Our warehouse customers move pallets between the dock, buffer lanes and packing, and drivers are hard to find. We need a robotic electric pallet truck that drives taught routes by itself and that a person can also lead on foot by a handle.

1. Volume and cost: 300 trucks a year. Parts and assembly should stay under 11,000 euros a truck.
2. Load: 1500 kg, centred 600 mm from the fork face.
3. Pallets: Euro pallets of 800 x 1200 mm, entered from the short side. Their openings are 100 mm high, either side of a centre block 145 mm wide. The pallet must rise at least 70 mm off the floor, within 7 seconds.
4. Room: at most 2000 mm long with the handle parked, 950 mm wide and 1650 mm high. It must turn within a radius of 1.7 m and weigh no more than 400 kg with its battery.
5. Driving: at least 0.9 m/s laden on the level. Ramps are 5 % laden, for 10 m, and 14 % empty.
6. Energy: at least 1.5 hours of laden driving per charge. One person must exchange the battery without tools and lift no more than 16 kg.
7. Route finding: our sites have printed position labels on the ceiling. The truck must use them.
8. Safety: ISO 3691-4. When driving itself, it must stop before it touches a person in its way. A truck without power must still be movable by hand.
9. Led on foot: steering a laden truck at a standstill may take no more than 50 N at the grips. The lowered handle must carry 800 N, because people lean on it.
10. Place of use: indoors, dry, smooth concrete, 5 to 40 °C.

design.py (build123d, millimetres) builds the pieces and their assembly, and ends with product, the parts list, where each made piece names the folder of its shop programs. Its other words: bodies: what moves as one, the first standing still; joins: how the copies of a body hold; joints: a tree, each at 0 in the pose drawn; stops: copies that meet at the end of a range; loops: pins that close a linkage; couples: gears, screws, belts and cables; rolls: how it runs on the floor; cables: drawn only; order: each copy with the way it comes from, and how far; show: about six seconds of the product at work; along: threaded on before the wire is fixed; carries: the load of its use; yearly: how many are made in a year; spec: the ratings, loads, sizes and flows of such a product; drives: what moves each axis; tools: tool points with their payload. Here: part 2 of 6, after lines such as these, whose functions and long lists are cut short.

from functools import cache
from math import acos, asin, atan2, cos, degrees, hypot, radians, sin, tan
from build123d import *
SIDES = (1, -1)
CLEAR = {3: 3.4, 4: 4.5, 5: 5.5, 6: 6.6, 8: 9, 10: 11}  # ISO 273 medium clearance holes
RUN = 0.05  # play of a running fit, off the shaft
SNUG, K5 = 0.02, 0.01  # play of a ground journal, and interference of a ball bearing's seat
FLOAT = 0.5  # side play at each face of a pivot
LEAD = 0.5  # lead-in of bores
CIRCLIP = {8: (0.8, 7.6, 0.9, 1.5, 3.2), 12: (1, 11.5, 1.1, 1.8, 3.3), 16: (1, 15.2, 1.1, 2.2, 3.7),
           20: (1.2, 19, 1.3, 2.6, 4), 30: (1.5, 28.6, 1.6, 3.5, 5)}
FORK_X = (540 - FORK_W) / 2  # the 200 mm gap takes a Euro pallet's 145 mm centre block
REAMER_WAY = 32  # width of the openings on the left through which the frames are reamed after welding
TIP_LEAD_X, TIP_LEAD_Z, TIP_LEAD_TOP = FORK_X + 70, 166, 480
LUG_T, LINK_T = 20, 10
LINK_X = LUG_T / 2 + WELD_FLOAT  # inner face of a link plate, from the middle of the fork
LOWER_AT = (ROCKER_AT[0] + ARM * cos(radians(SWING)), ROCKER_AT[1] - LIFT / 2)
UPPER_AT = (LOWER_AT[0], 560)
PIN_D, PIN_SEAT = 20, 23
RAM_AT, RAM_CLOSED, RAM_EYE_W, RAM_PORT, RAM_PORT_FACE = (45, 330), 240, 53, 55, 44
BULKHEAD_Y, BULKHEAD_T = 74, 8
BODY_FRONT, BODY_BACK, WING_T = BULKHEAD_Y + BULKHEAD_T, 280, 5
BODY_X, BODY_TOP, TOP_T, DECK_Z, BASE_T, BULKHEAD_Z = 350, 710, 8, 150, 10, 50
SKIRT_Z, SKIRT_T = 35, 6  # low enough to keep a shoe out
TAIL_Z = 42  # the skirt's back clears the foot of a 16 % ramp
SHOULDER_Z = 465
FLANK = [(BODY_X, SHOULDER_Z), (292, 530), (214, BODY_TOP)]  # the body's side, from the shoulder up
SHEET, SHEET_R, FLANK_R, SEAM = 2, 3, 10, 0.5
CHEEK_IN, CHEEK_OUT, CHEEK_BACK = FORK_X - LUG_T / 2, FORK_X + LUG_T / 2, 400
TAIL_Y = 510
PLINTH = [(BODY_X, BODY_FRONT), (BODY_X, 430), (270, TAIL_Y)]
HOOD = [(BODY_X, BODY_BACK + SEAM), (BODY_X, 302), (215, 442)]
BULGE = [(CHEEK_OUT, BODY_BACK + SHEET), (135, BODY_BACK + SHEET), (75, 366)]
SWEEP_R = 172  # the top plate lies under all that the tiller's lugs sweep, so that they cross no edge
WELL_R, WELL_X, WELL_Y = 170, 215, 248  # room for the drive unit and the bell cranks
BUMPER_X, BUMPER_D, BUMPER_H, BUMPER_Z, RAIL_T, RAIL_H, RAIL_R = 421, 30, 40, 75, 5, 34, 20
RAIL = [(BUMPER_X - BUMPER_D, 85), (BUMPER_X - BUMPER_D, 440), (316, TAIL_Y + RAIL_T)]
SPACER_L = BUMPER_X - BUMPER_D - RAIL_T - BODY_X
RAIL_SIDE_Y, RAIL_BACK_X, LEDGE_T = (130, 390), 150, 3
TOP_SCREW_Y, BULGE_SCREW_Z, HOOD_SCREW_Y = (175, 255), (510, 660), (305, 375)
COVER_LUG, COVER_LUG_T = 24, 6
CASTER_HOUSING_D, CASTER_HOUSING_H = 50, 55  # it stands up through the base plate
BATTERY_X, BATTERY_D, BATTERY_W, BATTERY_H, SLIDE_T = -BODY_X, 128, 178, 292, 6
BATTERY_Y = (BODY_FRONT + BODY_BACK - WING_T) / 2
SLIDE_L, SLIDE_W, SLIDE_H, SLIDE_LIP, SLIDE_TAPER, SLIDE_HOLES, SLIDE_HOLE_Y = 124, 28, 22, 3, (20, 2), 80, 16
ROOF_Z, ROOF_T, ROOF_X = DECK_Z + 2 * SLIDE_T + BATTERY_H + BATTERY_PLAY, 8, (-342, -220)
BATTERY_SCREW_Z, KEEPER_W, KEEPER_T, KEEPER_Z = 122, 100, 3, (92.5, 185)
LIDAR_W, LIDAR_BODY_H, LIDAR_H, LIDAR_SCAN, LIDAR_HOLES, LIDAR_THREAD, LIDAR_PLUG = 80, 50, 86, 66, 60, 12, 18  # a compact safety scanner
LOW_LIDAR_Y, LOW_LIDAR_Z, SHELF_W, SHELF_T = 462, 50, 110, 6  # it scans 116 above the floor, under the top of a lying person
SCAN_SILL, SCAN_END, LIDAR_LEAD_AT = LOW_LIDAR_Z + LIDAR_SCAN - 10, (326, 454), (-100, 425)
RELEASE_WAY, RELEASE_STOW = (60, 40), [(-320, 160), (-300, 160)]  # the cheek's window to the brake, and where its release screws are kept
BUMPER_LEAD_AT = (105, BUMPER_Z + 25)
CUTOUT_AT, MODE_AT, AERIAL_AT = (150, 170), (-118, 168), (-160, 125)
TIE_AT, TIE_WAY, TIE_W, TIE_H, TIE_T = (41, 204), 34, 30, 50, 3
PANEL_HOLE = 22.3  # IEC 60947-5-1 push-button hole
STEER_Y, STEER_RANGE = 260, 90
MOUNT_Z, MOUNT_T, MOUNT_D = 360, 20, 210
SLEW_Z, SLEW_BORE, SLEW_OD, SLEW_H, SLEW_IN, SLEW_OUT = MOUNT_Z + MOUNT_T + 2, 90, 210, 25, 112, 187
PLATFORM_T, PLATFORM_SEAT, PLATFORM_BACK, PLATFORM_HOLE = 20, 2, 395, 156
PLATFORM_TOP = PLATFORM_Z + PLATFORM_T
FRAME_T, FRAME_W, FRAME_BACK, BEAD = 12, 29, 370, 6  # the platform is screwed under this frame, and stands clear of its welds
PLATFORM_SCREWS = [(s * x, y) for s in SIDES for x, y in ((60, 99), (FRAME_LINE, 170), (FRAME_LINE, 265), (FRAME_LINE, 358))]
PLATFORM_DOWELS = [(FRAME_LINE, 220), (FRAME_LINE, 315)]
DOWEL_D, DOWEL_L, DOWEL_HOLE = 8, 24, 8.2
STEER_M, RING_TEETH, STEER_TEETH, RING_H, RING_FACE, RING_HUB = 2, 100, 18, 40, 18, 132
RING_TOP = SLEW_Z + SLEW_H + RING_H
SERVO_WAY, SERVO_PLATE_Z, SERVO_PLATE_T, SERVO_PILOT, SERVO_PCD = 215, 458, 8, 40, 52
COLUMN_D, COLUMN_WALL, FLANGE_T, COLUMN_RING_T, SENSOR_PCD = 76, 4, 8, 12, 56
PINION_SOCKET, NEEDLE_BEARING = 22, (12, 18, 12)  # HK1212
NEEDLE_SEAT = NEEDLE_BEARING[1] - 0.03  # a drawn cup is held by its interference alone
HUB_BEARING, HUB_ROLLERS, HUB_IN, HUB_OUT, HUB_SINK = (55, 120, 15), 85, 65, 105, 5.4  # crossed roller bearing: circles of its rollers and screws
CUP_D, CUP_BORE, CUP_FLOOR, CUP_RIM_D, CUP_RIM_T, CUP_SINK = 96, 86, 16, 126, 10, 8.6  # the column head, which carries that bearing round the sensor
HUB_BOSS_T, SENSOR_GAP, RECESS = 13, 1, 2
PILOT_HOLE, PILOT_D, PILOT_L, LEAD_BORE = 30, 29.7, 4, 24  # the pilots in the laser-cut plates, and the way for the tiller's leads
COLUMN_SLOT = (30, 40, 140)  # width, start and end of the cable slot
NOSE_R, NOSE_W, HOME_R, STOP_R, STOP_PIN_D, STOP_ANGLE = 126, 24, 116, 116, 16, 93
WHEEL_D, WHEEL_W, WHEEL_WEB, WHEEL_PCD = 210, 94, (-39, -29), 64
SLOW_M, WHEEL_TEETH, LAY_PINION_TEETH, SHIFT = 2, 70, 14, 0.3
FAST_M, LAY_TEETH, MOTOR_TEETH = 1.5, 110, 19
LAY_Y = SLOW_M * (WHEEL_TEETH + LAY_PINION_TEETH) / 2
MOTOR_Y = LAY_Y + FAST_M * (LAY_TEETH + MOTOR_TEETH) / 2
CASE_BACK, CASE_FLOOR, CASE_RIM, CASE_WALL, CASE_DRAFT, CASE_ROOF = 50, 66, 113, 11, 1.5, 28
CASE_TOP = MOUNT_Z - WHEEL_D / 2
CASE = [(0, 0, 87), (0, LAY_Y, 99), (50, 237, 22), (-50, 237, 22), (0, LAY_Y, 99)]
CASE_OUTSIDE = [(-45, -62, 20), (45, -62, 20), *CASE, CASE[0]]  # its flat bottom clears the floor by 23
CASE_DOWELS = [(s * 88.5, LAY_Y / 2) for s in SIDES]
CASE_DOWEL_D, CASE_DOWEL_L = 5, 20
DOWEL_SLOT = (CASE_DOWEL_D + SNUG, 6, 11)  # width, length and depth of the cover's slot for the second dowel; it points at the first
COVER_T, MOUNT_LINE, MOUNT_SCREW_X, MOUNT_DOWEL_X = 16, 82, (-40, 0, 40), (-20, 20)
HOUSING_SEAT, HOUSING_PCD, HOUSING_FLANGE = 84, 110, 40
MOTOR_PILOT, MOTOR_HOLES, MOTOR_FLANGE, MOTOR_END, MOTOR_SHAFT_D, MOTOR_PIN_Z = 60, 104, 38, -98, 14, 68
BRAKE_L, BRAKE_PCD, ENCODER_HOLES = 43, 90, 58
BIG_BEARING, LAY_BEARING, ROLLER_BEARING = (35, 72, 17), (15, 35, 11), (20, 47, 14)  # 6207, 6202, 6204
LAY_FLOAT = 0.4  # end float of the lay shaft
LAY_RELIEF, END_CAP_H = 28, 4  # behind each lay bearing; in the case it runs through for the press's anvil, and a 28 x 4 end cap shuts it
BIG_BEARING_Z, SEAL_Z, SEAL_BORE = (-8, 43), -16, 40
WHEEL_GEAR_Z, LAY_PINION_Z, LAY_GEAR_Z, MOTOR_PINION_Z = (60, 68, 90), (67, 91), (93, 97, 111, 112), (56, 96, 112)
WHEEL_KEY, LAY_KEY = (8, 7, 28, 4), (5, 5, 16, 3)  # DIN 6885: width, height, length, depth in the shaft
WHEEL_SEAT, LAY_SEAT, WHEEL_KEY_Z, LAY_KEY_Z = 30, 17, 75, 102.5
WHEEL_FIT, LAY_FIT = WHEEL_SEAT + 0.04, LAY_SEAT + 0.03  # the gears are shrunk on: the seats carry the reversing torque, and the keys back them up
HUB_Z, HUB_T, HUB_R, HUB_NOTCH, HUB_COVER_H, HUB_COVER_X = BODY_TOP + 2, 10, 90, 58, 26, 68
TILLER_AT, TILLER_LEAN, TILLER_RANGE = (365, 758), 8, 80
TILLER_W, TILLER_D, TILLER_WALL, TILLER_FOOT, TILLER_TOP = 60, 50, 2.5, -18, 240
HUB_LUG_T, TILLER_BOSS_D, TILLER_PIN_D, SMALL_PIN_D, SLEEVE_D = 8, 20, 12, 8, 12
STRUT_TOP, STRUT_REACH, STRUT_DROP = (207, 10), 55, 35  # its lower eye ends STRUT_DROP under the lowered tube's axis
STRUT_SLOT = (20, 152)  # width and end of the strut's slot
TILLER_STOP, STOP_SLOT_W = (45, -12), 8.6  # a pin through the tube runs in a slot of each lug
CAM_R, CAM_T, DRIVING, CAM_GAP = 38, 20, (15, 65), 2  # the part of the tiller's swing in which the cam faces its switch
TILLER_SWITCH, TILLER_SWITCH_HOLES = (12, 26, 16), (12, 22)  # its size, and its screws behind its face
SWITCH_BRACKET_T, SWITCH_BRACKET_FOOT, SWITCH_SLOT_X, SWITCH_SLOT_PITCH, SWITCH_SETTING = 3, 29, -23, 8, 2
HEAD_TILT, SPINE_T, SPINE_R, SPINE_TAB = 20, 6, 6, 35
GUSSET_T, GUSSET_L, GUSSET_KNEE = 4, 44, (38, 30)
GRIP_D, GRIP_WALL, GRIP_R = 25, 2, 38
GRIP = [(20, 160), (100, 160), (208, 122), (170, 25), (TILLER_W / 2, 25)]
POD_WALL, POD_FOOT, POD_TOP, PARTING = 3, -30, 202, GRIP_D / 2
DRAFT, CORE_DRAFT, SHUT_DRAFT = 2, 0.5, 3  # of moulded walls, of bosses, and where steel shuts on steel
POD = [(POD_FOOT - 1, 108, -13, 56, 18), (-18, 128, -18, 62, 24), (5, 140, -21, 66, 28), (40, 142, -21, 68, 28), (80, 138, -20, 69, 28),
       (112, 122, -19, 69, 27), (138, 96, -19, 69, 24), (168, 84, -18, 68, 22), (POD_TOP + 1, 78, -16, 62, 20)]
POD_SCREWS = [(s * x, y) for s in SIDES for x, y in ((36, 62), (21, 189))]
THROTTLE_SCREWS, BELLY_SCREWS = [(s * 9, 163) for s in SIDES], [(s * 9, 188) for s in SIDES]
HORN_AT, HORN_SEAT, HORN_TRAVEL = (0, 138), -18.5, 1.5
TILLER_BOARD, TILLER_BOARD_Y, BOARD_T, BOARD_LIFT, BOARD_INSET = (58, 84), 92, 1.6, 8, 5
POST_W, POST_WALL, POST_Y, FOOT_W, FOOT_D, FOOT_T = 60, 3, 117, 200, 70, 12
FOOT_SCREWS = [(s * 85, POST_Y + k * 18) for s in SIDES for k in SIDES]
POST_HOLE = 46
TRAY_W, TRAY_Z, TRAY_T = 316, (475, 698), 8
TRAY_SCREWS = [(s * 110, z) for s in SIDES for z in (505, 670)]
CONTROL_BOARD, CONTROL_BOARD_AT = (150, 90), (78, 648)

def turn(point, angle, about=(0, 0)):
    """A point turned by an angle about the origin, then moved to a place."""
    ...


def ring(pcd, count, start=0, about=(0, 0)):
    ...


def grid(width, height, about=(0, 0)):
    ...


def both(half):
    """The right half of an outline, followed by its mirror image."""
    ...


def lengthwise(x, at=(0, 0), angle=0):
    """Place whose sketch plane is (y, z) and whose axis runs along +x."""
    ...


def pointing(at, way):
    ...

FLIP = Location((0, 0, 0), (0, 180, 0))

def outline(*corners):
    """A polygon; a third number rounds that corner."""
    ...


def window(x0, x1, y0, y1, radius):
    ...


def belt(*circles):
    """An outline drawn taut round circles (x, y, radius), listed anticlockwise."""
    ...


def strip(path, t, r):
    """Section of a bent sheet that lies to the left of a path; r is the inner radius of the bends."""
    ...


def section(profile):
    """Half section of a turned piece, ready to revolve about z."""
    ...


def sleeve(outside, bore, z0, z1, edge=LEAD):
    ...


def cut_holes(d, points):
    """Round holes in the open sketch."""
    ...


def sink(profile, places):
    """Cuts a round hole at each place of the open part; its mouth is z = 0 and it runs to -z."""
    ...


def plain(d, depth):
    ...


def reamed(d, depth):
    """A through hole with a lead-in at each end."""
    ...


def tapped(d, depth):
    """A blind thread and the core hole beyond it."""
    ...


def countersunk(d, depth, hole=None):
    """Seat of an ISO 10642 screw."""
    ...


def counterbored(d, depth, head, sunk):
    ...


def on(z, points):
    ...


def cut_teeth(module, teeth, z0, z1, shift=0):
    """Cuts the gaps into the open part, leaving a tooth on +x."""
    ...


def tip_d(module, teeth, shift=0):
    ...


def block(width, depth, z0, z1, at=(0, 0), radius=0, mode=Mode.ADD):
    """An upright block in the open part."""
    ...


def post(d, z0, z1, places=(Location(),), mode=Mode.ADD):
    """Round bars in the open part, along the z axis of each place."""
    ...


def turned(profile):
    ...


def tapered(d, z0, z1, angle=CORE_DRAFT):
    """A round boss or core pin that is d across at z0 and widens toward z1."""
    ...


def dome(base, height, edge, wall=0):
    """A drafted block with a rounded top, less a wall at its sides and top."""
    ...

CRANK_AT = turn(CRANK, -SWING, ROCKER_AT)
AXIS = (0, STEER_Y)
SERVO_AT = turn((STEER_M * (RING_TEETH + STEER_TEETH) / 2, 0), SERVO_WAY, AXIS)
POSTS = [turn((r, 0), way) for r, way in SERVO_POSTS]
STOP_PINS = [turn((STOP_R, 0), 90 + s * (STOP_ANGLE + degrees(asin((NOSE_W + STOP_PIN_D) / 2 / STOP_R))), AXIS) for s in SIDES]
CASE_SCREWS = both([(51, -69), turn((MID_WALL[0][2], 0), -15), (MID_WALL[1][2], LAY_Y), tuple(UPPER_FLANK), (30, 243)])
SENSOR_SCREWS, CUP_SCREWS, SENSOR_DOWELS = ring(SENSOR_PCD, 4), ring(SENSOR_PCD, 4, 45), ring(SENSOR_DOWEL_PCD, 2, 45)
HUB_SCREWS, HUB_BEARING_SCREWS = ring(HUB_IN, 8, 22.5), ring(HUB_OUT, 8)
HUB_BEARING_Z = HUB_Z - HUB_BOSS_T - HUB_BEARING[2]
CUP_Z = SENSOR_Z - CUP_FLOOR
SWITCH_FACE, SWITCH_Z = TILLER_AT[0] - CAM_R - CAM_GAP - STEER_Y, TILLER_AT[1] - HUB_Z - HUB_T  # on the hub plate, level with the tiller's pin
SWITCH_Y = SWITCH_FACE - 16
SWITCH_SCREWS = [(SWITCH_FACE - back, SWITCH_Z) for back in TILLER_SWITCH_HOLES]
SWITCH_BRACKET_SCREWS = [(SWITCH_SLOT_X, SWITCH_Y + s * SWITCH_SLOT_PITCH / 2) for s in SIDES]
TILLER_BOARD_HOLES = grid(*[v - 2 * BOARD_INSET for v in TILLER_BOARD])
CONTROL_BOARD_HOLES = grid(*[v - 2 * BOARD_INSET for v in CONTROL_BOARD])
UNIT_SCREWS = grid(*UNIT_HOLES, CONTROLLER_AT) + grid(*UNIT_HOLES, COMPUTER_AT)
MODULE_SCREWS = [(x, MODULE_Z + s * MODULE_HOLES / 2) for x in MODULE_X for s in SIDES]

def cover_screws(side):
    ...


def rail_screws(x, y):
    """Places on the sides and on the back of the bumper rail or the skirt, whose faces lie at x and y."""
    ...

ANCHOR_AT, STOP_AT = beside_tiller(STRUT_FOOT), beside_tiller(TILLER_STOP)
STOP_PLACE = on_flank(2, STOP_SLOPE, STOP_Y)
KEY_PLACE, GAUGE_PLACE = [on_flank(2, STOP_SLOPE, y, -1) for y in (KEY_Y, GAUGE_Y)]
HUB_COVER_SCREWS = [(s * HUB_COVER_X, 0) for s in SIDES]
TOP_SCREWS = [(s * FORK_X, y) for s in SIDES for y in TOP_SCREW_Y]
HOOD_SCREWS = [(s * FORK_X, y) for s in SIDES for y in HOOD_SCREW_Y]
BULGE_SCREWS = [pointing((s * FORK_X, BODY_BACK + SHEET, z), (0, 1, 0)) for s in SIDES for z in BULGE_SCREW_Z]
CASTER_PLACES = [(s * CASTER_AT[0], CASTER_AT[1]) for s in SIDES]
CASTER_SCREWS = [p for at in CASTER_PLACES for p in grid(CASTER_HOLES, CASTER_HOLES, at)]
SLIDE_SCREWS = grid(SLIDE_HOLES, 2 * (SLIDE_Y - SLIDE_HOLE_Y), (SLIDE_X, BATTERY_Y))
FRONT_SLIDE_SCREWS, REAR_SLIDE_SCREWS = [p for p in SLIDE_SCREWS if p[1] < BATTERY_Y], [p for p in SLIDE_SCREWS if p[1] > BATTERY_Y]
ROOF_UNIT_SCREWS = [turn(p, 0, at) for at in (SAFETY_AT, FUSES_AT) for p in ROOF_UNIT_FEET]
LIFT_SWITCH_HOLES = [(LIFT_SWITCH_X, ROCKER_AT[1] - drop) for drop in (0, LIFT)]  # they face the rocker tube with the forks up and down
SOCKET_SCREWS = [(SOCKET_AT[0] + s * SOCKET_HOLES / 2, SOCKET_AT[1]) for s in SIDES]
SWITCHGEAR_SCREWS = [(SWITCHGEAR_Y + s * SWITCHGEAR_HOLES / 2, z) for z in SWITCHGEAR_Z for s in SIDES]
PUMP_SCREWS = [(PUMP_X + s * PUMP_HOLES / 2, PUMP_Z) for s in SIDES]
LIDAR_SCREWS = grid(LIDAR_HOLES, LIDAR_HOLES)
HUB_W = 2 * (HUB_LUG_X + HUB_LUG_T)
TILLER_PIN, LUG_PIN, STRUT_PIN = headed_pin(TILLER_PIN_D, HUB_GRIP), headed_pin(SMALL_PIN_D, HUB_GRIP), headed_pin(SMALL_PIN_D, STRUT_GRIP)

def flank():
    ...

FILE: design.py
def make_bulkhead():
    inner, outer, pin = FORK_X - 29, FORK_X + 29, round(CRANK_AT[1])
    way_out = [(inner, pin - 18), (inner - 50, pin - 18, 8), (inner - 50, pin + 18, 8), (inner, pin + 18)]  # the rods' pins are drawn here, to level the forks
    slot = [(inner, BULKHEAD_Z), *way_out, (inner, 235, 8), (outer, 235, 8), (outer, BULKHEAD_Z)]  # for the bell cranks
    with BuildPart() as bulkhead:
        with BuildSketch():
            add(outline(*both([*slot, (BODY_X, BULKHEAD_Z), *flank()])))
            with Locations(*[(s * FORK_X + k * (LINK_X + LINK_T / 2 + 1), UPPER_AT[1]) for s in SIDES for k in SIDES]):
                RectangleRounded(LINK_T + 5, 136, 4, mode=Mode.SUBTRACT)
            cut_holes(36, [(0, RAM_AT[1] + RAM_PORT)])
            cut_holes(12, [(s * TIP_LEAD_X, TIP_LEAD_TOP) for s in SIDES])
            cut_holes(12, LIFT_SWITCH_HOLES)
            cut_holes(CLEAR[10], PUMP_SCREWS)
            cut_holes(CLEAR[6], TRAY_SCREWS)
        extrude(amount=BULKHEAD_T)
    return bulkhead.part


def make_ram_seat():
    y, z = RAM_AT
    with BuildPart() as seat:
        with BuildSketch():
            add(outline((BULKHEAD_Y, 235), (BULKHEAD_Y, PLATFORM_TOP + FRAME_T), (BULKHEAD_Y - 14, PLATFORM_TOP + FRAME_T),
                        (y - 23, z + 20, 20), (y - 23, z - 25, 20), (BULKHEAD_Y - 14, 235)))
        extrude(amount=LINK_T)
        sink(reamed(PIN_D, LINK_T), on(LINK_T, [RAM_AT]))
    return seat.part


def make_cheek():
    """One of the two side members that carry the link pins, the platform and the top plate."""
    top, shoulder, middle = BODY_TOP - TOP_T, SHOULDER_Z - SHEET, LUG_T / 2
    with BuildPart() as cheek:
        with BuildSketch():
            add(outline((BODY_FRONT, 240), (115, 240, 15), (175, 165, 30), (175, 108, 25), (WELL_Y, 108, 25), (WELL_Y, DECK_Z),
                        (CHEEK_BACK, DECK_Z), (CHEEK_BACK, shoulder, 10), (BODY_BACK, shoulder), (BODY_BACK, top), (BODY_FRONT, top)))
            for room in ((105, 280, 295, 396), (105, 250, 440, 500), (110, 250, 608, 672)):
                add(window(*room, 15), mode=Mode.SUBTRACT)
            with Locations((STEER_Y, WHEEL_D / 2 + MOTOR_Y - BRAKE_PCD / 2)):  # the brake's release screws go in here and through the window above
                RectangleRounded(*RELEASE_WAY, 15, mode=Mode.SUBTRACT)
            cut_holes(5, SOCKET_SCREWS + SWITCHGEAR_SCREWS)
        extrude(amount=LUG_T)
        sink(reamed(PIN_SEAT, LUG_T), on(LUG_T, [LOWER_AT, UPPER_AT]))
        sink(tapped(8, 16), [pointing((y, top, middle), (0, 1, 0)) for y in TOP_SCREW_Y])
        sink(tapped(6, 14), [pointing((y, shoulder, middle), (0, 1, 0)) for y in HOOD_SCREW_Y])
        sink(tapped(6, 14), [pointing((BODY_BACK, z, middle), (1, 0, 0)) for z in BULGE_SCREW_Z])
    return cheek.part


def make_base_plate():
    pin_slot = [(WELL_X, LOWER_AT[0] + 19), (272, LOWER_AT[0] + 19, 8), (272, LOWER_AT[0] - 19, 8), (WELL_X, LOWER_AT[0] - 19)]
    with BuildPart() as base:
        with BuildSketch():
            add(outline(*both([(WELL_X, WELL_Y), *pin_slot, (WELL_X, BODY_FRONT), PLINTH[0], *[(*p, RAIL_R + SKIRT_T) for p in PLINTH[1:]]])))
            cut_holes(2 * WELL_R, [AXIS])
            with Locations((-WELL_X, LOWER_AT[0] + REAMER_WAY / 2)):  # the reamer's way to the cheeks
                Rectangle(BODY_X, BODY_BACK, align=Align.MAX, mode=Mode.SUBTRACT)
            cut_holes(CASTER_HOUSING_D + 2, CASTER_PLACES)
            cut_holes(8, CASTER_SCREWS)
            cut_holes(5, REAR_SLIDE_SCREWS)
            cut_holes(12, [LIDAR_LEAD_AT])
        extrude(amount=BASE_T)
    return base.part


def make_battery_ledge():
    """The battery's floor in front of the reamer's way; the brake's two release screws are kept in it."""
    back = LOWER_AT[0] - REAMER_WAY / 2
    with BuildPart() as ledge:
        with BuildSketch():
            add(outline((-BODY_X, BODY_FRONT), (-WELL_X, BODY_FRONT), (-WELL_X, back, 5), (-BODY_X, back)))
            cut_holes(5, FRONT_SLIDE_SCREWS)
            cut_holes(4, RELEASE_STOW)
        extrude(amount=BASE_T)
    return ledge.part


def make_skirt():
    sides, back = rail_screws(BODY_X, TAIL_Y)
    with BuildPart() as skirt:
        with BuildSketch(Plane.XY.offset(SKIRT_Z)):
            add(strip(both(PLINTH), SKIRT_T, RAIL_R))
        extrude(amount=DECK_Z - BASE_T - SKIRT_Z)
        sink(plain(6, SKIRT_T), [*sides, *back, pointing((BATTERY_X, BATTERY_Y, BATTERY_SCREW_Z), (-1, 0, 0))])
        sink(plain(10, SKIRT_T), [pointing((-BODY_X, *BUMPER_LEAD_AT), (-1, 0, 0))])  # the bumper's lead
        inside, outside = [turn((s * 2 * SKIRT_T, 0), 45, SCAN_END) for s in (-1, 1)]
        for low, high in ((SCAN_SILL, DECK_Z), (SKIRT_Z, TAIL_Z)):  # the low lidar looks out over 182 degrees, and the tail is cut up
            with BuildSketch(Plane.XY.offset(low)):
                add(outline(*both([inside, outside, (outside[0], TAIL_Y + SKIRT_T)])))
            extrude(amount=high - low, dir=(0, 0, 1), mode=Mode.SUBTRACT)
        post(REAMER_WAY, -BODY_X, SKIRT_T - BODY_X, [lengthwise(0, LOWER_AT)], Mode.SUBTRACT)  # the reamer's way to the cheeks
    return skirt.part


def make_lidar_shelf():
    """Its origin is under the lidar's axis."""
    with BuildPart() as shelf:
        with BuildSketch():
            add(outline(*both([(SHELF_W / 2, -LIDAR_W / 2, 10), (SHELF_W / 2, TAIL_Y - SKIRT_T - LOW_LIDAR_Y)])))
            cut_holes(CLEAR[5], LIDAR_SCREWS)
        extrude(amount=SHELF_T)
    return shelf.part


def make_platform_frame():
    """Ties the cheeks to the bulkhead; it is welded in with a master plate screwed under it, which keeps it flat."""
    inner = CHEEK_IN - FRAME_W
    with BuildPart() as frame:
        with BuildSketch():
            add(outline(*both([(CHEEK_IN, BODY_FRONT), (CHEEK_IN, FRAME_BACK), (inner, FRAME_BACK, 5), (inner, BODY_FRONT + FRAME_W, 12)])))
            cut_holes(CLEAR[10], PLATFORM_SCREWS)
            cut_holes(DOWEL_HOLE, PLATFORM_DOWELS)
        extrude(amount=FRAME_T)
    return frame.part


def make_platform():
    """Carries the whole steering and is never welded; the drive wheel presses it up against its frame."""
    side, corner = CHEEK_IN - BEAD, PLATFORM_BACK - FRAME_BACK
    with BuildPart() as platform:
        with BuildSketch():
            add(outline(*both([(side, BODY_FRONT + BEAD, 5), (side, FRAME_BACK), (side - corner, PLATFORM_BACK)])))
            cut_holes(10, PLATFORM_SCREWS)
            cut_holes(DOWEL_D, PLATFORM_DOWELS)
            cut_holes(PLATFORM_HOLE, [AXIS])
            cut_holes(8, ring(SLEW_OUT, 12, 15, AXIS) + [turn(p, 0, SERVO_AT) for p in POSTS])
            cut_holes(STOP_PIN_D, STOP_PINS)
            cut_holes(NEEDLE_SEAT, [SERVO_AT])
            cut_holes(12, [(0, STEER_Y + HOME_R)])
            add(window(80, 140, 112, 146, 15), mode=Mode.SUBTRACT)  # cable way
        extrude(amount=PLATFORM_T)
        post(SLEW_OD + RUN, 0, PLATFORM_SEAT, on(0, [AXIS]), Mode.SUBTRACT)
    return platform.part


def make_wing():
    with BuildPart() as wing:
        with BuildSketch():
            add(outline((CHEEK_OUT, DECK_Z), (BODY_X, DECK_Z), *flank(), (CHEEK_OUT, BODY_TOP)))
            add(window(CHEEK_OUT + 6, 320, 185, ROOF_Z - 5, 6), mode=Mode.SUBTRACT)  # cable way
        extrude(amount=WING_T)
    return wing.part


def make_cover_lug():
    with BuildPart() as lug:
        with BuildSketch():
            Rectangle(COVER_LUG, COVER_LUG)
            cut_holes(6, [(0, 0)])
        extrude(amount=COVER_LUG_T)
    return lug.part


def make_top_plate():
    with BuildPart() as top:
        with BuildSketch() as flat:
            add(outline(*both([(CHEEK_OUT, BODY_FRONT), BULGE[0]])))
            with Locations(AXIS):
                Circle(SWEEP_R)
            fillet(flat.vertices().filter_by(lambda v: abs(v.Y - BULGE[0][1]) < 0.1 and abs(v.X) < SWEEP_R), FLANK_R)
            cut_holes(COLUMN_D + 8, [AXIS])
            cut_holes(POST_HOLE, [(0, POST_Y)])
            cut_holes(8, FOOT_SCREWS)
            cut_holes(CLEAR[8], TOP_SCREWS)
            cut_holes(PANEL_HOLE, [CUTOUT_AT, MODE_AT])
            cut_holes(10, [AERIAL_AT])
        extrude(amount=TOP_T)
    return top.part


def make_tie_plate():
    with BuildPart() as plate:  # the leads to the steering column are tied to it before they hang free
        with BuildSketch():
            Rectangle(TIE_W, TIE_H, align=(Align.CENTER, Align.MAX))
            with Locations((0, -TIE_H / 2)), GridLocations(0, 12, 1, 4):
                SlotOverall(14, 4, mode=Mode.SUBTRACT)
        extrude(amount=TIE_T)
    return plate.part


def side_cover(side, foot):
    path = [(side * x, z) for x, z in [(BODY_X, foot), *FLANK, (CHEEK_OUT + SEAM, BODY_TOP)]][::side]
    with BuildPart() as cover:
        with BuildSketch(Plane.XZ.offset(-BODY_FRONT - SEAM)):
            add(strip(path, SHEET, FLANK_R))
        extrude(amount=BODY_FRONT + 2 * SEAM + WING_T - BODY_BACK)
        sink(plain(7, SHEET), cover_screws(side))
    return cover.part


def make_pump_cover():
    with BuildPart() as cover:
        add(side_cover(1, DECK_Z + SEAM))
        sink(plain(PANEL_HOLE, SHEET), [STOP_PLACE])
    return cover.part


def make_battery_cover():
    with BuildPart() as cover:
        add(side_cover(-1, ROOF_Z - SLIDE_T))
        sink(plain(PANEL_HOLE, SHEET), [KEY_PLACE, GAUGE_PLACE])
    return cover.part


def make_hood_wall():
    back = HOOD[-1][1]
    with BuildPart() as hood:
        with BuildSketch(Plane.XY.offset(DECK_Z + SEAM)):
            add(strip(both(HOOD), SHEET, FLANK_R))
        extrude(amount=SHOULDER_Z - SHEET - DECK_Z - SEAM)
        with BuildSketch(Plane.XZ.offset(-back)):  # cooling slots
            with Locations(*[(s * 110, 330 + 16 * k) for s in SIDES for k in range(6)]):
                SlotOverall(130, 6)
        extrude(amount=SHEET, mode=Mode.SUBTRACT)
    return hood.part


def make_hood_top():
    with BuildPart() as top:
        with BuildSketch():
            add(outline(*both([HOOD[0], *[(*p, FLANK_R + SHEET) for p in HOOD[1:]]])))
            cut_holes(RING_HUB + 14, [AXIS])
            cut_holes(7, HOOD_SCREWS)
        extrude(amount=SHEET)
    return top.part


def make_column_cover():
    with BuildPart() as cover:
        with BuildSketch(Plane.XY.offset(SHOULDER_Z + SEAM)):
            add(strip(both(BULGE), SHEET, FLANK_R))
        extrude(amount=BODY_TOP - TOP_T - SHOULDER_Z - 2 * SEAM)
        sink(plain(7, SHEET), BULGE_SCREWS)
    return cover.part


def make_bumper_rail():
    sides, back = rail_screws(RAIL[0][0], RAIL[-1][1])
    with BuildPart() as rail:
        with BuildSketch(Plane.XY.offset(BUMPER_Z)):
            add(strip(both(RAIL), RAIL_T, RAIL_R))
        extrude(amount=RAIL_H / 2, both=True)
        sink(countersunk(6, RAIL_T), sides + back)
    return rail.part


def make_skirt_ledge():
    """Closes the gap between the skirt and the bumper rail, on the right side."""
    inset = RAIL_T * tan(radians(22.5))
    (x, front), (_, corner), (end, _) = RAIL
    with BuildPart() as ledge:
        with BuildSketch():
            add(outline((BODY_X + SEAM, front), (x - RAIL_T, front), (x - RAIL_T, corner - inset, RAIL_R), (end - inset, TAIL_Y, RAIL_R), (PLINTH[2][0] + 12, TAIL_Y),
                        (PLINTH[2][0] + 12, TAIL_Y - 11), (BODY_X + SEAM, PLINTH[1][1] + SEAM, RAIL_R + SKIRT_T)))
        extrude(amount=LEDGE_T / 2, both=True)
    return ledge.part


RAIL_SPACER = sleeve(20, CLEAR[6], 0, SPACER_L)


def make_rail_spacer():
    return turned(RAIL_SPACER)


SLIDE_SEATS = [(s * SLIDE_HOLES / 2, SLIDE_HOLE_Y) for s in SIDES]


def make_battery_slide():
    """One of four corner rails that guide the battery to its socket; its lip is tapered at both ends, so that it fits each corner."""
    run, rise = SLIDE_TAPER
    with BuildPart() as slide:
        block(SLIDE_L, SLIDE_W, 0, SLIDE_T, (0, SLIDE_W / 2))
        with BuildSketch(Plane.XY.offset(SLIDE_T)):
            add(outline(*both([(SLIDE_L / 2, 0), (SLIDE_L / 2, SLIDE_LIP - rise), (SLIDE_L / 2 - run, SLIDE_LIP)])))
        extrude(amount=SLIDE_H - SLIDE_T)
        sink(countersunk(5, SLIDE_T), on(SLIDE_T, SLIDE_SEATS))
    return slide.part


def make_battery_roof():
    """Carries the upper rails, the safety controller and the branch fuses."""
    with BuildPart() as roof:
        with BuildSketch():
            add(window(*ROOF_X, BODY_FRONT, BODY_BACK - WING_T, 3))
            cut_holes(5, SLIDE_SCREWS + ROOF_UNIT_SCREWS)
        extrude(amount=ROOF_T)
    return roof.part


def make_battery_keeper():
    """Holds the battery in on its socket; the skirt's ledge keeps it from turning. Its origin is on its screw."""
    with BuildPart() as keeper:
        with BuildSketch():
            add(window(-KEEPER_W / 2, KEEPER_W / 2, *[z - BATTERY_SCREW_Z for z in KEEPER_Z], 6))
            cut_holes(CLEAR[6], [(0, 0)])
        extrude(amount=KEEPER_T)
    return keeper.part


def make_electronics_plate():
    with BuildPart() as tray:
        with BuildSketch():
            add(window(-TRAY_W / 2, TRAY_W / 2, *TRAY_Z, 6))
            cut_holes(6, TRAY_SCREWS)
            cut_holes(5, UNIT_SCREWS + MODULE_SCREWS)
            cut_holes(3, [turn(p, 0, CONTROL_BOARD_AT) for p in CONTROL_BOARD_HOLES])
        extrude(amount=TRAY_T)
    return tray.part


def circuit_board(size, holes):
    with BuildPart() as board:
        with BuildSketch():
            Rectangle(*size)
            cut_holes(3.2, holes)
        extrude(amount=BOARD_T)
    return board.part


def make_control_board():
    return circuit_board(CONTROL_BOARD, CONTROL_BOARD_HOLES)


def make_tiller_board():
    return circuit_board(TILLER_BOARD, TILLER_BOARD_HOLES)


# ---------------------------------------------------------------- drive unit

def case_body(back=CASE_BACK, rim=CASE_RIM):
    """The outside of the gear case as it leaves the sand, with its back and its rim at the given heights."""
    grown = (rim - CASE_RIM) * tan(radians(CASE_DRAFT))
    with BuildPart() as body:
        with BuildSketch(Plane.XY.offset(rim)):
            add(belt(*[(x, y, r + grown) for x, y, r in CASE_OUTSIDE]))
        extrude(amount=back - rim, taper=CASE_DRAFT)
    return body.part


def case_room(rim=CASE_RIM):
    """The room for the gears, up to a height."""
    grown = (rim - CASE_RIM) * tan(radians(CASE_DRAFT))
    with BuildPart() as pocket:
        with BuildSketch(Plane.XY.offset(rim)) as room:
            add(belt(*[(x, y, r - CASE_WALL + grown) for x, y, r in CASE]))
            with Locations((0, CASE_TOP - CASE_ROOF + grown)):
                Rectangle(WHEEL_D, WHEEL_D, align=(Align.CENTER, Align.MIN), mode=Mode.SUBTRACT)
            fillet(room.vertices().group_by(Axis.Y)[-1], 12 + grown)
        extrude(amount=CASE_FLOOR - rim, taper=CASE_DRAFT)
        fillet(pocket.edges().group_by(Axis.Z)[0], 3)
    return pocket.part


def lay_pocket(d, depth):
    """Its floor bears on the outer ring only."""
    return [*plain(d, depth), (LAY_RELIEF, -depth), (LAY_RELIEF, -depth - 1)]


CASE_POCKET = plain(LAY_BEARING[1] - K5, LAY_BEARING[2])
ANVIL_WAY = [(LAY_RELIEF + 2 * LEAD, 0), (LAY_RELIEF, -LEAD), (LAY_RELIEF, CASE_BACK + LAY_BEARING[2] - CASE_FLOOR)]
COVER_POCKET = lay_pocket(LAY_BEARING[1] + SNUG, LAY_BEARING[2] + LAY_FLOAT)  # this outer ring slides

HOUSING_SCREWS, MOTOR_SCREWS = ring(HOUSING_PCD, 6), grid(MOTOR_HOLES, MOTOR_HOLES, (0, MOTOR_Y))


def make_gear_case():
    floor = CASE_FLOOR - CASE_BACK
    with BuildPart() as case:
        add(case_body())
        add(case_room(), mode=Mode.SUBTRACT)
        split(bisect_by=Plane.XZ.offset(-CASE_TOP), keep=Keep.TOP)
        sink(plain(HOUSING_SEAT, floor), on(CASE_FLOOR, [(0, 0)]))
        sink(plain(MOTOR_PILOT, floor), on(CASE_FLOOR, [(0, MOTOR_Y)]))
        sink(CASE_POCKET, on(CASE_FLOOR, [(0, LAY_Y)]))
        sink(ANVIL_WAY, [pointing((0, LAY_Y, CASE_BACK), (0, 0, -1))])
        sink(plain(8, floor), on(CASE_FLOOR, HOUSING_SCREWS + [p for p in MOTOR_SCREWS if p[1] < MOTOR_Y]))
        sink(tapped(8, floor), [pointing((x, y, CASE_BACK), (0, 0, -1)) for x, y in MOTOR_SCREWS if y > MOTOR_Y])
        sink(tapped(5, 13), on(CASE_RIM, CASE_SCREWS))
        sink(plain(CASE_DOWEL_D, CASE_DOWEL_L / 2), on(CASE_RIM, CASE_DOWELS))
        sink(tapped(10, 18), [pointing((x, CASE_TOP, MOUNT_LINE), (0, 1, 0)) for x in MOUNT_SCREW_X])
        sink(plain(8, 12), [pointing((x, CASE_TOP, MOUNT_LINE), (0, 1, 0)) for x in MOUNT_DOWEL_X])
    return case.part


def make_gear_cover():
    """Its inner face is z = 0. The gears run in grease: cover, axle housing, motor and the screws through the floor are set in liquid sealant."""
    slot_w, slot_l, slot_depth = DOWEL_SLOT
    with BuildPart() as cover:
        with BuildSketch():
            add(belt(*[(x, y - 5 * (y > MOTOR_Y), r) for x, y, r in CASE_OUTSIDE]))
            cut_holes(CASE_DOWEL_D, CASE_DOWELS[:1])
            cut_holes(CLEAR[5], CASE_SCREWS)
        extrude(amount=COVER_T)
        with BuildSketch():
            with Locations(CASE_DOWELS[1]):
                SlotOverall(slot_l, slot_w)
        extrude(amount=slot_depth, mode=Mode.SUBTRACT)
        sink(COVER_POCKET, [pointing((0, LAY_Y, 0), (0, 0, -1))])
    return cover.part


CLIP_Z, BIG_SEAT = BIG_BEARING_Z[1] + BIG_BEARING[2], BIG_BEARING[1] - K5
HOUSING = [(62, SEAL_Z, 1), (88, SEAL_Z, 1), (88, HOUSING_FLANGE), (130, HOUSING_FLANGE, 1), (130, CASE_BACK, 1), (HOUSING_SEAT - RUN, CASE_BACK),
           (HOUSING_SEAT - RUN, CASE_FLOOR, 1), (BIG_SEAT, CASE_FLOOR, 1), (BIG_SEAT, CLIP_Z + 2.65), (75, CLIP_Z + 2.65), (75, CLIP_Z),
           (BIG_SEAT, CLIP_Z), (BIG_SEAT, BIG_BEARING_Z[0]), (62, BIG_BEARING_Z[0])]  # groove for a DIN 472 circlip
BEARING_SPACER = sleeve(BIG_BEARING[1] - 0.1, 64, 0, BIG_BEARING_Z[1] - BIG_BEARING_Z[0] - BIG_BEARING[2])
GEAR_END, (_, GEAR_GROOVE, GEAR_GROOVE_W, _, _) = WHEEL_GEAR_Z[2], CIRCLIP[WHEEL_SEAT]
WHEEL_SHAFT = [(0, WHEEL_WEB[0] + 2), (40 - RUN, WHEEL_WEB[0] + 2, 1), (40 - RUN, WHEEL_WEB[1]), (84, WHEEL_WEB[1], 1), (84, SEAL_Z - 2, 1), (SEAL_BORE, SEAL_Z - 2),
               (SEAL_BORE, BIG_BEARING_Z[0], 0.5), (BIG_BEARING[0] + K5, BIG_BEARING_Z[0]), (BIG_BEARING[0] + K5, CLIP_Z - 0.5, 1), (WHEEL_FIT, CLIP_Z - 0.5),
               (WHEEL_FIT, GEAR_END), (GEAR_GROOVE, GEAR_END), (GEAR_GROOVE, GEAR_END + GEAR_GROOVE_W), (WHEEL_FIT, GEAR_END + GEAR_GROOVE_W),
               (WHEEL_FIT, GEAR_END + 4.5, 1), (0, GEAR_END + 4.5)]
WHEEL_GEAR_D, LAY_GEAR_D = tip_d(SLOW_M, WHEEL_TEETH, -SHIFT), tip_d(FAST_M, LAY_TEETH)
WHEEL_GEAR = [(WHEEL_SEAT, WHEEL_GEAR_Z[0], LEAD), (44, WHEEL_GEAR_Z[0], LEAD), (44, WHEEL_GEAR_Z[1]), (WHEEL_GEAR_D, WHEEL_GEAR_Z[1]),
              (WHEEL_GEAR_D, GEAR_END), (WHEEL_SEAT, GEAR_END, LEAD)]
LAY_GEAR = [(LAY_SEAT, LAY_GEAR_Z[0], LEAD), (36, LAY_GEAR_Z[0], LEAD), (36, LAY_GEAR_Z[1]), (LAY_GEAR_D, LAY_GEAR_Z[1]), (LAY_GEAR_D, LAY_GEAR_Z[2]),
            (36, LAY_GEAR_Z[2]), (36, LAY_GEAR_Z[3]), (LAY_SEAT, LAY_GEAR_Z[3], LEAD)]
LAY_PINION_D, JOURNAL = tip_d(SLOW_M, LAY_PINION_TEETH, SHIFT), LAY_BEARING[0] + K5
LAY_SHAFT = [(0, CASE_FLOOR - 10.5), (JOURNAL, CASE_FLOOR - 10.5, LEAD), (JOURNAL, CASE_FLOOR), (20, CASE_FLOOR), (20, LAY_PINION_Z[0]),
             (LAY_PINION_D, LAY_PINION_Z[0]), (LAY_PINION_D, LAY_PINION_Z[1]), (23, LAY_PINION_Z[1]), (23, LAY_GEAR_Z[0]), (LAY_FIT, LAY_GEAR_Z[0]),
             (LAY_FIT, LAY_GEAR_Z[3] - 0.2, 0.3), (JOURNAL, LAY_GEAR_Z[3] - 0.2), (JOURNAL, CASE_RIM + 10.5, LEAD), (0, CASE_RIM + 10.5)]
MOTOR_PINION_D, STEER_PINION_D = tip_d(FAST_M, MOTOR_TEETH), tip_d(STEER_M, STEER_TEETH)
MOTOR_PINION = [(0, MOTOR_PINION_Z[0]), (24, MOTOR_PINION_Z[0], LEAD), (24, MOTOR_PINION_Z[1]), (MOTOR_PINION_D, MOTOR_PINION_Z[1]),
                (MOTOR_PINION_D, MOTOR_PINION_Z[2]), (0, MOTOR_PINION_Z[2])]
MOTOR_SOCKET = 26
MOUNT = [(76, 0, 3), (MOUNT_D, 0, 1), (MOUNT_D, MOUNT_T, 1), (RING_HUB, MOUNT_T), (RING_HUB, SLEW_Z - MOUNT_Z, LEAD),
         (SLEW_BORE - RUN, SLEW_Z - MOUNT_Z), (SLEW_BORE - RUN, SLEW_Z - MOUNT_Z + 6, 1), (76, SLEW_Z - MOUNT_Z + 6, 1)]
RING_D = tip_d(STEER_M, RING_TEETH)
RING_GEAR = [(70, -6, 1), (SLEW_BORE - RUN, -6, 1), (SLEW_BORE - RUN, 0), (RING_HUB, 0, 1), (RING_HUB, RING_H - RING_FACE),
             (RING_D, RING_H - RING_FACE), (RING_D, RING_H), (70, RING_H, 1)]
STUB_D, STUB_L, STEER_PINION_TOP = NEEDLE_BEARING[0] - SNUG, NEEDLE_BEARING[2] + 4, RING_FACE + 12
STEER_PINION = [(0, -STUB_L), (STUB_D, -STUB_L, LEAD), (STUB_D, 0), (STEER_PINION_D, 0), (STEER_PINION_D, RING_FACE + 2), (30, RING_FACE + 2),
                (30, STEER_PINION_TOP, LEAD), (0, STEER_PINION_TOP)]
STEER_PIN_Z = RING_FACE + 7
SERVO_POST = sleeve(16, CLEAR[8], 0, SERVO_PLATE_Z - PLATFORM_TOP)


def make_axle_housing():
    with BuildPart() as housing:
        revolve(section(HOUSING), axis=Axis.Z)
        sink(plain(CLEAR[8], CASE_BACK - HOUSING_FLANGE), on(CASE_BACK, HOUSING_SCREWS))
    return housing.part


def make_bearing_spacer():
    return turned(BEARING_SPACER)


def shaft_keyway(key, seat, z):
    width, _, length, depth = key
    with BuildPart() as keyway:
        with BuildSketch(Plane.YZ.offset(seat / 2 - depth)):
            with Locations((0, z)):
                SlotOverall(length, width, rotation=90)
        extrude(amount=depth + 1)
    add(keyway.part, mode=Mode.SUBTRACT)


def keyway_top(key, seat):
    return seat / 2 + key[1] - key[3] + 0.3


def hub_keyway(key, seat):
    block(keyway_top(key, seat), key[0], CASE_BACK, CASE_RIM, (keyway_top(key, seat) / 2, 0), mode=Mode.SUBTRACT)


def make_wheel_shaft():
    with BuildPart() as shaft:
        revolve(section(WHEEL_SHAFT), axis=Axis.Z)
        sink(plain(8, SEAL_Z - 2 - WHEEL_WEB[1]), on(SEAL_Z - 2, ring(WHEEL_PCD, 6)))
        shaft_keyway(WHEEL_KEY, WHEEL_SEAT, WHEEL_KEY_Z)
    return shaft.part


def make_wheel_gear():
    with BuildPart() as gear:
        revolve(section(WHEEL_GEAR), axis=Axis.Z)
        hub_keyway(WHEEL_KEY, WHEEL_SEAT)
        cut_teeth(SLOW_M, WHEEL_TEETH, *WHEEL_GEAR_Z[1:], -SHIFT)
    return gear.part


def make_lay_shaft():
    with BuildPart() as shaft:
        revolve(section(LAY_SHAFT), axis=Axis.Z)
        shaft_keyway(LAY_KEY, LAY_SEAT, LAY_KEY_Z)
        cut_teeth(SLOW_M, LAY_PINION_TEETH, *LAY_PINION_Z, SHIFT)
    return shaft.part


def make_lay_gear():
    with BuildPart() as gear:
        revolve(section(LAY_GEAR), axis=Axis.Z)
        hub_keyway(LAY_KEY, LAY_SEAT)
        cut_teeth(FAST_M, LAY_TEETH, *LAY_GEAR_Z[1:3])
    return gear.part


def make_motor_pinion():
    with BuildPart() as pinion:
        revolve(section(MOTOR_PINION), axis=Axis.Z)
        sink(reamed(MOTOR_SHAFT_D, MOTOR_SOCKET)[:2] + [(MOTOR_SHAFT_D, -MOTOR_SOCKET)], [pointing((0, 0, MOTOR_PINION_Z[0]), (0, 0, -1))])
        sink(plain(4, 24), [pointing((12, 0, MOTOR_PIN_Z), (1, 0, 0))])
        cut_teeth(FAST_M, MOTOR_TEETH, *MOTOR_PINION_Z[1:])
    return pinion.part


def make_drive_mount():
    with BuildPart() as mount:
        revolve(section(MOUNT), axis=Axis.Z)
        sink(plain(8, SLEW_Z - MOUNT_Z), on(SLEW_Z - MOUNT_Z, ring(SLEW_IN, 6)))
        sink(counterbored(10, MOUNT_T, 17, 10.5), on(MOUNT_T, [(MOUNT_LINE, y) for y in MOUNT_SCREW_X]))
        sink(plain(8, MOUNT_T), on(MOUNT_T, [(MOUNT_LINE, MOUNT_DOWEL_X[0])]))
        with BuildSketch():  # the second dowel's slot points at the first and takes up errors in their spacing
            with Locations((MOUNT_LINE, MOUNT_DOWEL_X[1])):
                SlotOverall(DOWEL_D + 2, DOWEL_D + SNUG, rotation=90)
        extrude(amount=MOUNT_T, mode=Mode.SUBTRACT)
    return mount.part


def make_ring_gear():
    with BuildPart() as gear:
        revolve(section(RING_GEAR), axis=Axis.Z)
        sink(plain(CLEAR[8], RING_H), on(RING_H, ring(SLEW_IN, 6)))
        cut_teeth(STEER_M, RING_TEETH, RING_H - RING_FACE, RING_H)
    return gear.part


def make_steering_pinion():
    """Its stub runs in the platform, which sets the centre distance and takes two thirds of the tooth force; the servo centres itself on it."""
    with BuildPart() as pinion:
        revolve(section(STEER_PINION), axis=Axis.Z)
        sink(reamed(MOTOR_SHAFT_D, PINION_SOCKET)[:2] + [(MOTOR_SHAFT_D, -PINION_SOCKET)], on(STEER_PINION_TOP, [(0, 0)]))
        sink(plain(5, 30), [pointing((15, 0, STEER_PIN_Z), (1, 0, 0))])
        cut_teeth(STEER_M, STEER_TEETH, 0, RING_FACE + 2)
    return pinion.part


def make_servo_plate():
    with BuildPart() as plate:
        with BuildSketch():
            add(belt((0, 0, 36), (*POSTS[2], 13), (*POSTS[0], 13), (*POSTS[1], 13)))
            cut_holes(SERVO_PILOT + 0.3, [(0, 0)])
            cut_holes(CLEAR[8], POSTS)
            cut_holes(CLEAR[5], ring(SERVO_PCD, 4, SERVO_WAY + 45))
        extrude(amount=SERVO_PLATE_T)
    return plate.part


def make_servo_post():
    return turned(SERVO_POST)


def make_column_flange():
    with BuildPart() as foot:
        with BuildSketch():
            Circle(RING_HUB / 2 + 2)
            add(window(-NOSE_W / 2, NOSE_W / 2, 0, NOSE_R, 3))  # meets the stop pins and passes over the homing switch
            cut_holes(COLUMN_D - 2 * COLUMN_WALL, [(0, 0)])
            cut_holes(CLEAR[8], ring(SLEW_IN, 6))
        extrude(amount=FLANGE_T)
    return foot.part


COLUMN_L = CUP_Z - COLUMN_RING_T - RING_TOP - FLANGE_T


def make_column_tube():
    width, low, high = COLUMN_SLOT
    with BuildPart() as column:
        with BuildSketch():
            Circle(COLUMN_D / 2)
            Circle(COLUMN_D / 2 - COLUMN_WALL, mode=Mode.SUBTRACT)
        extrude(amount=COLUMN_L)
        with BuildSketch(Plane.XZ):
            with Locations((0, (low + high) / 2)):
                SlotOverall(high - low, width, rotation=90)
        extrude(amount=COLUMN_D, mode=Mode.SUBTRACT)
    return column.part


def make_column_ring():
    with BuildPart() as cap:
        with BuildSketch():
            Circle(COLUMN_D / 2)
            cut_holes(PILOT_HOLE, [(0, 0)])
            cut_holes(8, CUP_SCREWS)
        extrude(amount=COLUMN_RING_T)
    return cap.part


CUP_SEAT, CUP_RELIEF = HUB_BEARING_Z - CUP_Z, HUB_ROLLERS + 7  # the seat bears on the outer ring only
COLUMN_HEAD = [(LEAD_BORE, -PILOT_L, LEAD), (PILOT_D, -PILOT_L, LEAD), (PILOT_D, 0), (CUP_D, 0, 1), (CUP_D, CUP_SEAT - CUP_RIM_T), (CUP_RIM_D, CUP_SEAT - CUP_RIM_T, 1),
               (CUP_RIM_D, CUP_SEAT + RECESS, LEAD), (HUB_BEARING[1] + RUN, CUP_SEAT + RECESS, LEAD), (HUB_BEARING[1] + RUN, CUP_SEAT), (CUP_RELIEF, CUP_SEAT),
               (CUP_RELIEF, CUP_SEAT - 1), (CUP_BORE, CUP_SEAT - 1), (CUP_BORE, CUP_FLOOR + RECESS), (COLUMN_D + RUN, CUP_FLOOR + RECESS, LEAD),
               (COLUMN_D + RUN, CUP_FLOOR), (LEAD_BORE, CUP_FLOOR, LEAD)]
HUB_BOSS = [(LEAD_BORE, -HUB_BEARING[2], LEAD), (HUB_BEARING[0] - RUN, -HUB_BEARING[2], LEAD), (HUB_BEARING[0] - RUN, 0), (COLUMN_D, 0, LEAD),
            (COLUMN_D, HUB_BOSS_T, LEAD), (PILOT_D, HUB_BOSS_T), (PILOT_D, HUB_BOSS_T + PILOT_L, LEAD), (LEAD_BORE, HUB_BOSS_T + PILOT_L, LEAD)]


def make_column_head():
    """A cup round the torque sensor; the bearing on its rim leads the tiller's weight, pull and tilting moment past the sensor into the column."""
    with BuildPart() as head:
        revolve(section(COLUMN_HEAD), axis=Axis.Z)
        sink(counterbored(8, CUP_FLOOR, 14, CUP_SINK), on(CUP_FLOOR, CUP_SCREWS))
        sink(plain(8, CUP_FLOOR), on(CUP_FLOOR, SENSOR_SCREWS))
        sink(plain(5, CUP_RIM_T), on(CUP_SEAT, HUB_BEARING_SCREWS))
    return head.part


def make_hub_boss():
    """Sits in the bearing's inner ring and stands clear of the sensor, which it turns by two pins and loads in torsion only."""
    with BuildPart() as boss:
        revolve(section(HUB_BOSS), axis=Axis.Z)
        sink(plain(CLEAR[5], HUB_BOSS_T), on(HUB_BOSS_T, HUB_SCREWS))
        sink(plain(DOWEL_HOLE, HUB_BOSS_T + HUB_BEARING[2]), on(HUB_BOSS_T, SENSOR_DOWELS))
    return boss.part


# ---------------------------------------------------------------- tiller

def make_hub_plate():
    with BuildPart() as hub:
        with BuildSketch():
            add(belt((0, 0, HUB_R), (46, 112, 10), (-46, 112, 10)))
            with Locations((0, HUB_NOTCH)):
                Rectangle(HUB_W, HUB_R, align=(Align.CENTER, Align.MIN), mode=Mode.SUBTRACT)
            with Locations((0, 110)):
                Rectangle(2 * HUB_R, HUB_R, align=(Align.CENTER, Align.MIN), mode=Mode.SUBTRACT)
            cut_holes(PILOT_HOLE, [(0, 0)])
            cut_holes(CLEAR[5], HUB_SCREWS)
            cut_holes(5, HUB_COVER_SCREWS)
            cut_holes(4, SWITCH_BRACKET_SCREWS)
        extrude(amount=HUB_T)
    return hub.part


def make_hub_lug():
    """The ends of its slot stop the tiller, upright and lowered."""
    front, reach = STEER_Y + HUB_NOTCH, hypot(*TILLER_STOP)
    upright = 90 - TILLER_LEAN + degrees(atan2(TILLER_STOP[1], TILLER_STOP[0]))
    play = degrees((STOP_SLOT_W - SMALL_PIN_D) / 2 / reach)
    with BuildLine() as track:
        CenterArc(TILLER_AT, reach, upright - play, 2 * play - TILLER_RANGE)
    with BuildPart() as lug:
        with BuildSketch():
            add(belt((*TILLER_AT, reach + 12), (*STOP_AT, 14), (front + 4, HUB_Z + 14, 4), (front + 4, HUB_Z + 4, 4), (*ANCHOR_AT, 12)))
            SlotArc(track.edge(), STOP_SLOT_W, mode=Mode.SUBTRACT)
        extrude(amount=HUB_LUG_T)
        sink(reamed(TILLER_PIN_D, HUB_LUG_T), on(HUB_LUG_T, [TILLER_AT]))
        sink(reamed(SMALL_PIN_D, HUB_LUG_T), on(HUB_LUG_T, [ANCHOR_AT]))
    return lug.part


HUB_COVER, HUB_COVER_WELL = (Circle(HUB_R), HUB_COVER_H, 12), tapered(10, POD_WALL, HUB_COVER_H, 1)


def make_hub_cover():
    with BuildPart() as cover:
        add(dome(*HUB_COVER))
        add(dome(*HUB_COVER, POD_WALL), mode=Mode.SUBTRACT)
        with Locations(*HUB_COVER_SCREWS):
            add(tapered(14, 0, HUB_COVER_H - 1, 1))
            add(HUB_COVER_WELL, mode=Mode.SUBTRACT)
        sink(plain(CLEAR[5], POD_WALL), on(POD_WALL, HUB_COVER_SCREWS))
        with BuildSketch():  # room for the tiller's foot
            add(window(-HUB_W / 2 - 9, HUB_W / 2 + 9, 25, 2 * HUB_R, 12))
        extrude(amount=HUB_COVER_H + 1, taper=DRAFT, mode=Mode.SUBTRACT)
    return cover.part


def make_tiller_tube():
    width, end = STRUT_SLOT
    with BuildPart() as tube:
        with BuildSketch(Plane.XZ.offset(-TILLER_FOOT)):
            RectangleRounded(TILLER_W, TILLER_D, 2 * TILLER_WALL)
            RectangleRounded(TILLER_W - 2 * TILLER_WALL, TILLER_D - 2 * TILLER_WALL, TILLER_WALL, mode=Mode.SUBTRACT)
        extrude(amount=TILLER_FOOT - TILLER_TOP)
        sink(plain(TILLER_BOSS_D + 0.2, TILLER_W), [lengthwise(TILLER_W / 2)])
        sink(plain(SMALL_PIN_D, TILLER_W), [lengthwise(TILLER_W / 2, at) for at in (STRUT_TOP, TILLER_STOP)])
        with BuildSketch():
            SlotOverall(2 * end, width, rotation=90)
        extrude(amount=-TILLER_D, mode=Mode.SUBTRACT)
    return tube.part


TILLER_BOSS = [(TILLER_PIN_D + 2, -TILLER_W / 2, LEAD), (TILLER_BOSS_D, -TILLER_W / 2, 1.5),  # welded in its chamfers and dressed flush
               (TILLER_BOSS_D, TILLER_W / 2, 1.5), (TILLER_PIN_D + 2, TILLER_W / 2, LEAD)]


def make_tiller_boss():
    return turned(TILLER_BOSS)


def make_tiller_cam():
    """Faces the tiller switch in the driving range; above and below that the truck brakes. Its step butts on the tube's foot, which sets its angle."""
    begin, end = [90 + TILLER_LEAN + swing for swing in DRIVING]
    lip, root = TILLER_D / 2 + FLOAT, TILLER_BOSS_D / 2 - 2
    with BuildPart() as cam:
        with BuildSketch():
            Circle(CAM_R)
            add(outline((0, 0), (0, root), (TILLER_FOOT, lip - 10), (TILLER_FOOT, lip), (lip / tan(radians(begin)), lip), turn((2 * CAM_R, 0), begin),
                        turn((2 * CAM_R, 0), end), turn((CAM_R - 10, 0), end), (0, -root)), mode=Mode.INTERSECT)
            cut_holes(TILLER_BOSS_D, [(0, 0)])
        extrude(amount=CAM_T)
    return cam.part


SWITCH_BRACKET_HOLES = [lengthwise(-TILLER_SWITCH[0] / 2, at) for at in SWITCH_SCREWS]


def make_switch_bracket():
    """Holds the tiller switch square to the cam; the gap is set in its slot."""
    side, top = -TILLER_SWITCH[0] / 2, SWITCH_Z + TILLER_SWITCH[2] / 2
    with BuildPart() as bracket:
        with BuildSketch(Plane.XZ.offset(-SWITCH_Y)):
            add(strip([(-SWITCH_BRACKET_FOOT, 0), (side, 0), (side, top)], SWITCH_BRACKET_T, SWITCH_BRACKET_T))
        extrude(amount=12, both=True)
        with BuildSketch():
            with Locations((SWITCH_SLOT_X, SWITCH_Y)):
                SlotCenterToCenter(SWITCH_SLOT_PITCH + 2 * SWITCH_SETTING, CLEAR[4], rotation=90)
        extrude(amount=SWITCH_BRACKET_T, mode=Mode.SUBTRACT)
        sink(plain(3, SWITCH_BRACKET_T), SWITCH_BRACKET_HOLES)
    return bracket.part


def make_tiller_pin():
    return turned(TILLER_PIN)


def make_lug_pin():
    """The first is the tiller's stop, the second the gas strut's anchor."""
    return turned(LUG_PIN)


def make_strut_pin():
    return turned(STRUT_PIN)


def make_spine():
    """Steel backbone of the tiller head, in the head's frame."""
    top, tab = POD_TOP - POD_WALL - 2, TILLER_W / 2
    with BuildPart() as spine:
        with BuildSketch(Plane.YZ):
            add(strip([(top, 0), (0, 0), turn((-SPINE_TAB, 0), HEAD_TILT)], SPINE_T, SPINE_R))
        extrude(amount=TILLER_W, both=True)
        with BuildSketch():
            add(outline(*both([(tab, -2 * SPINE_TAB), (tab, 8), (48, 14, 4), (48, 80, 20), (34, 172, 20), (29, top, 4)])))
        extrude(amount=SPINE_TAB, both=True, mode=Mode.INTERSECT)
        sink(plain(CLEAR[5], SPINE_T), on(0, POD_SCREWS))
        sink(plain(CLEAR[4], SPINE_T), on(0, THROTTLE_SCREWS + BELLY_SCREWS))
        sink(plain(14, SPINE_T), on(0, [HORN_AT]))
        sink(plain(3, SPINE_T), on(0, [turn(p, 0, (0, TILLER_BOARD_Y)) for p in TILLER_BOARD_HOLES]))
    return spine.part


def make_neck_gusset():
    """Carries a side wall of the tube on along the spine, past its fold and its neck; the grip's lower leg ends on it."""
    with BuildPart() as gusset:
        with BuildSketch():
            add(outline((0, 0), (GUSSET_L, 0), (GUSSET_L, 2 * GUSSET_T), (*GUSSET_KNEE, 6), turn((0, TILLER_D - 2 * TILLER_WALL), HEAD_TILT)))
        extrude(amount=GUSSET_T)
    return gusset.part


def grip_path():
    with BuildLine() as path:
        FilletPolyline(*GRIP, radius=GRIP_R)
    return path.wire()


def make_grip():
    with BuildPart() as grip:
        with BuildSketch(Plane((*GRIP[0], 0), z_dir=(1, 0, 0))):
            Circle(GRIP_D / 2)
            Circle(GRIP_D / 2 - GRIP_WALL, mode=Mode.SUBTRACT)
        sweep(path=grip_path())
    return grip.part


GRIP_PLACES = [Location((0, 0, GRIP_D / 2)) * side for side in (Location(), FLIP)]


@cache
def pod(side, wall=0):
    """The front (1) or back (-1) half of the tiller head's body, less a wall all round; it runs on past the parting."""
    root = PARTING - side * (2 + wall)
    with BuildPart() as body:
        for y, width, back, front, radius in POD:
            top = (front if side > 0 else back) - side * wall
            half = lambda z: width / 2 - wall - side * (z - PARTING) * tan(radians(DRAFT))
            with BuildSketch(Plane.XZ.offset(-y)):
                add(outline(*both([(half(root), root), (half(top), top, radius - wall)])))
        loft()
        for end, outward in ((POD_FOOT + wall, -1), (POD_TOP - wall, 1)):
            split(bisect_by=Plane((0, end, PARTING), z_dir=(0, outward, side * tan(radians(SHUT_DRAFT)))), keep=Keep.BOTTOM)
    return body.part


def pod_half(side, tube_z):
    """One shell of the tiller head, notched for the grips and, as far as tube_z, for the tube."""
    gap = TILLER_W / 2 + 1
    with BuildPart() as shell:
        add(pod(side))
        add(pod(side, POD_WALL), mode=Mode.SUBTRACT)
        split(bisect_by=Plane.XY.offset(PARTING), keep=Keep.TOP if side > 0 else Keep.BOTTOM)
        with BuildSketch(Plane.XZ.offset(19)):
            add(outline(*both([(gap + abs(tube_z - PARTING) * tan(radians(DRAFT)), PARTING - side), (gap, tube_z, 3)])))
        extrude(amount=-POD_FOOT, mode=Mode.SUBTRACT)
        post(GRIP_D + 2, -GRIP[1][0], GRIP[1][0], [lengthwise(0, (y, PARTING)) for _, y in (GRIP[0], GRIP[-1])], Mode.SUBTRACT)
    return shell.part


POD_WELL = tapered(9.5, -SPINE_T - POD_WALL, POD_FOOT, 1)
HORN_WELL = tapered(18, HORN_SEAT, POD_FOOT, DRAFT)
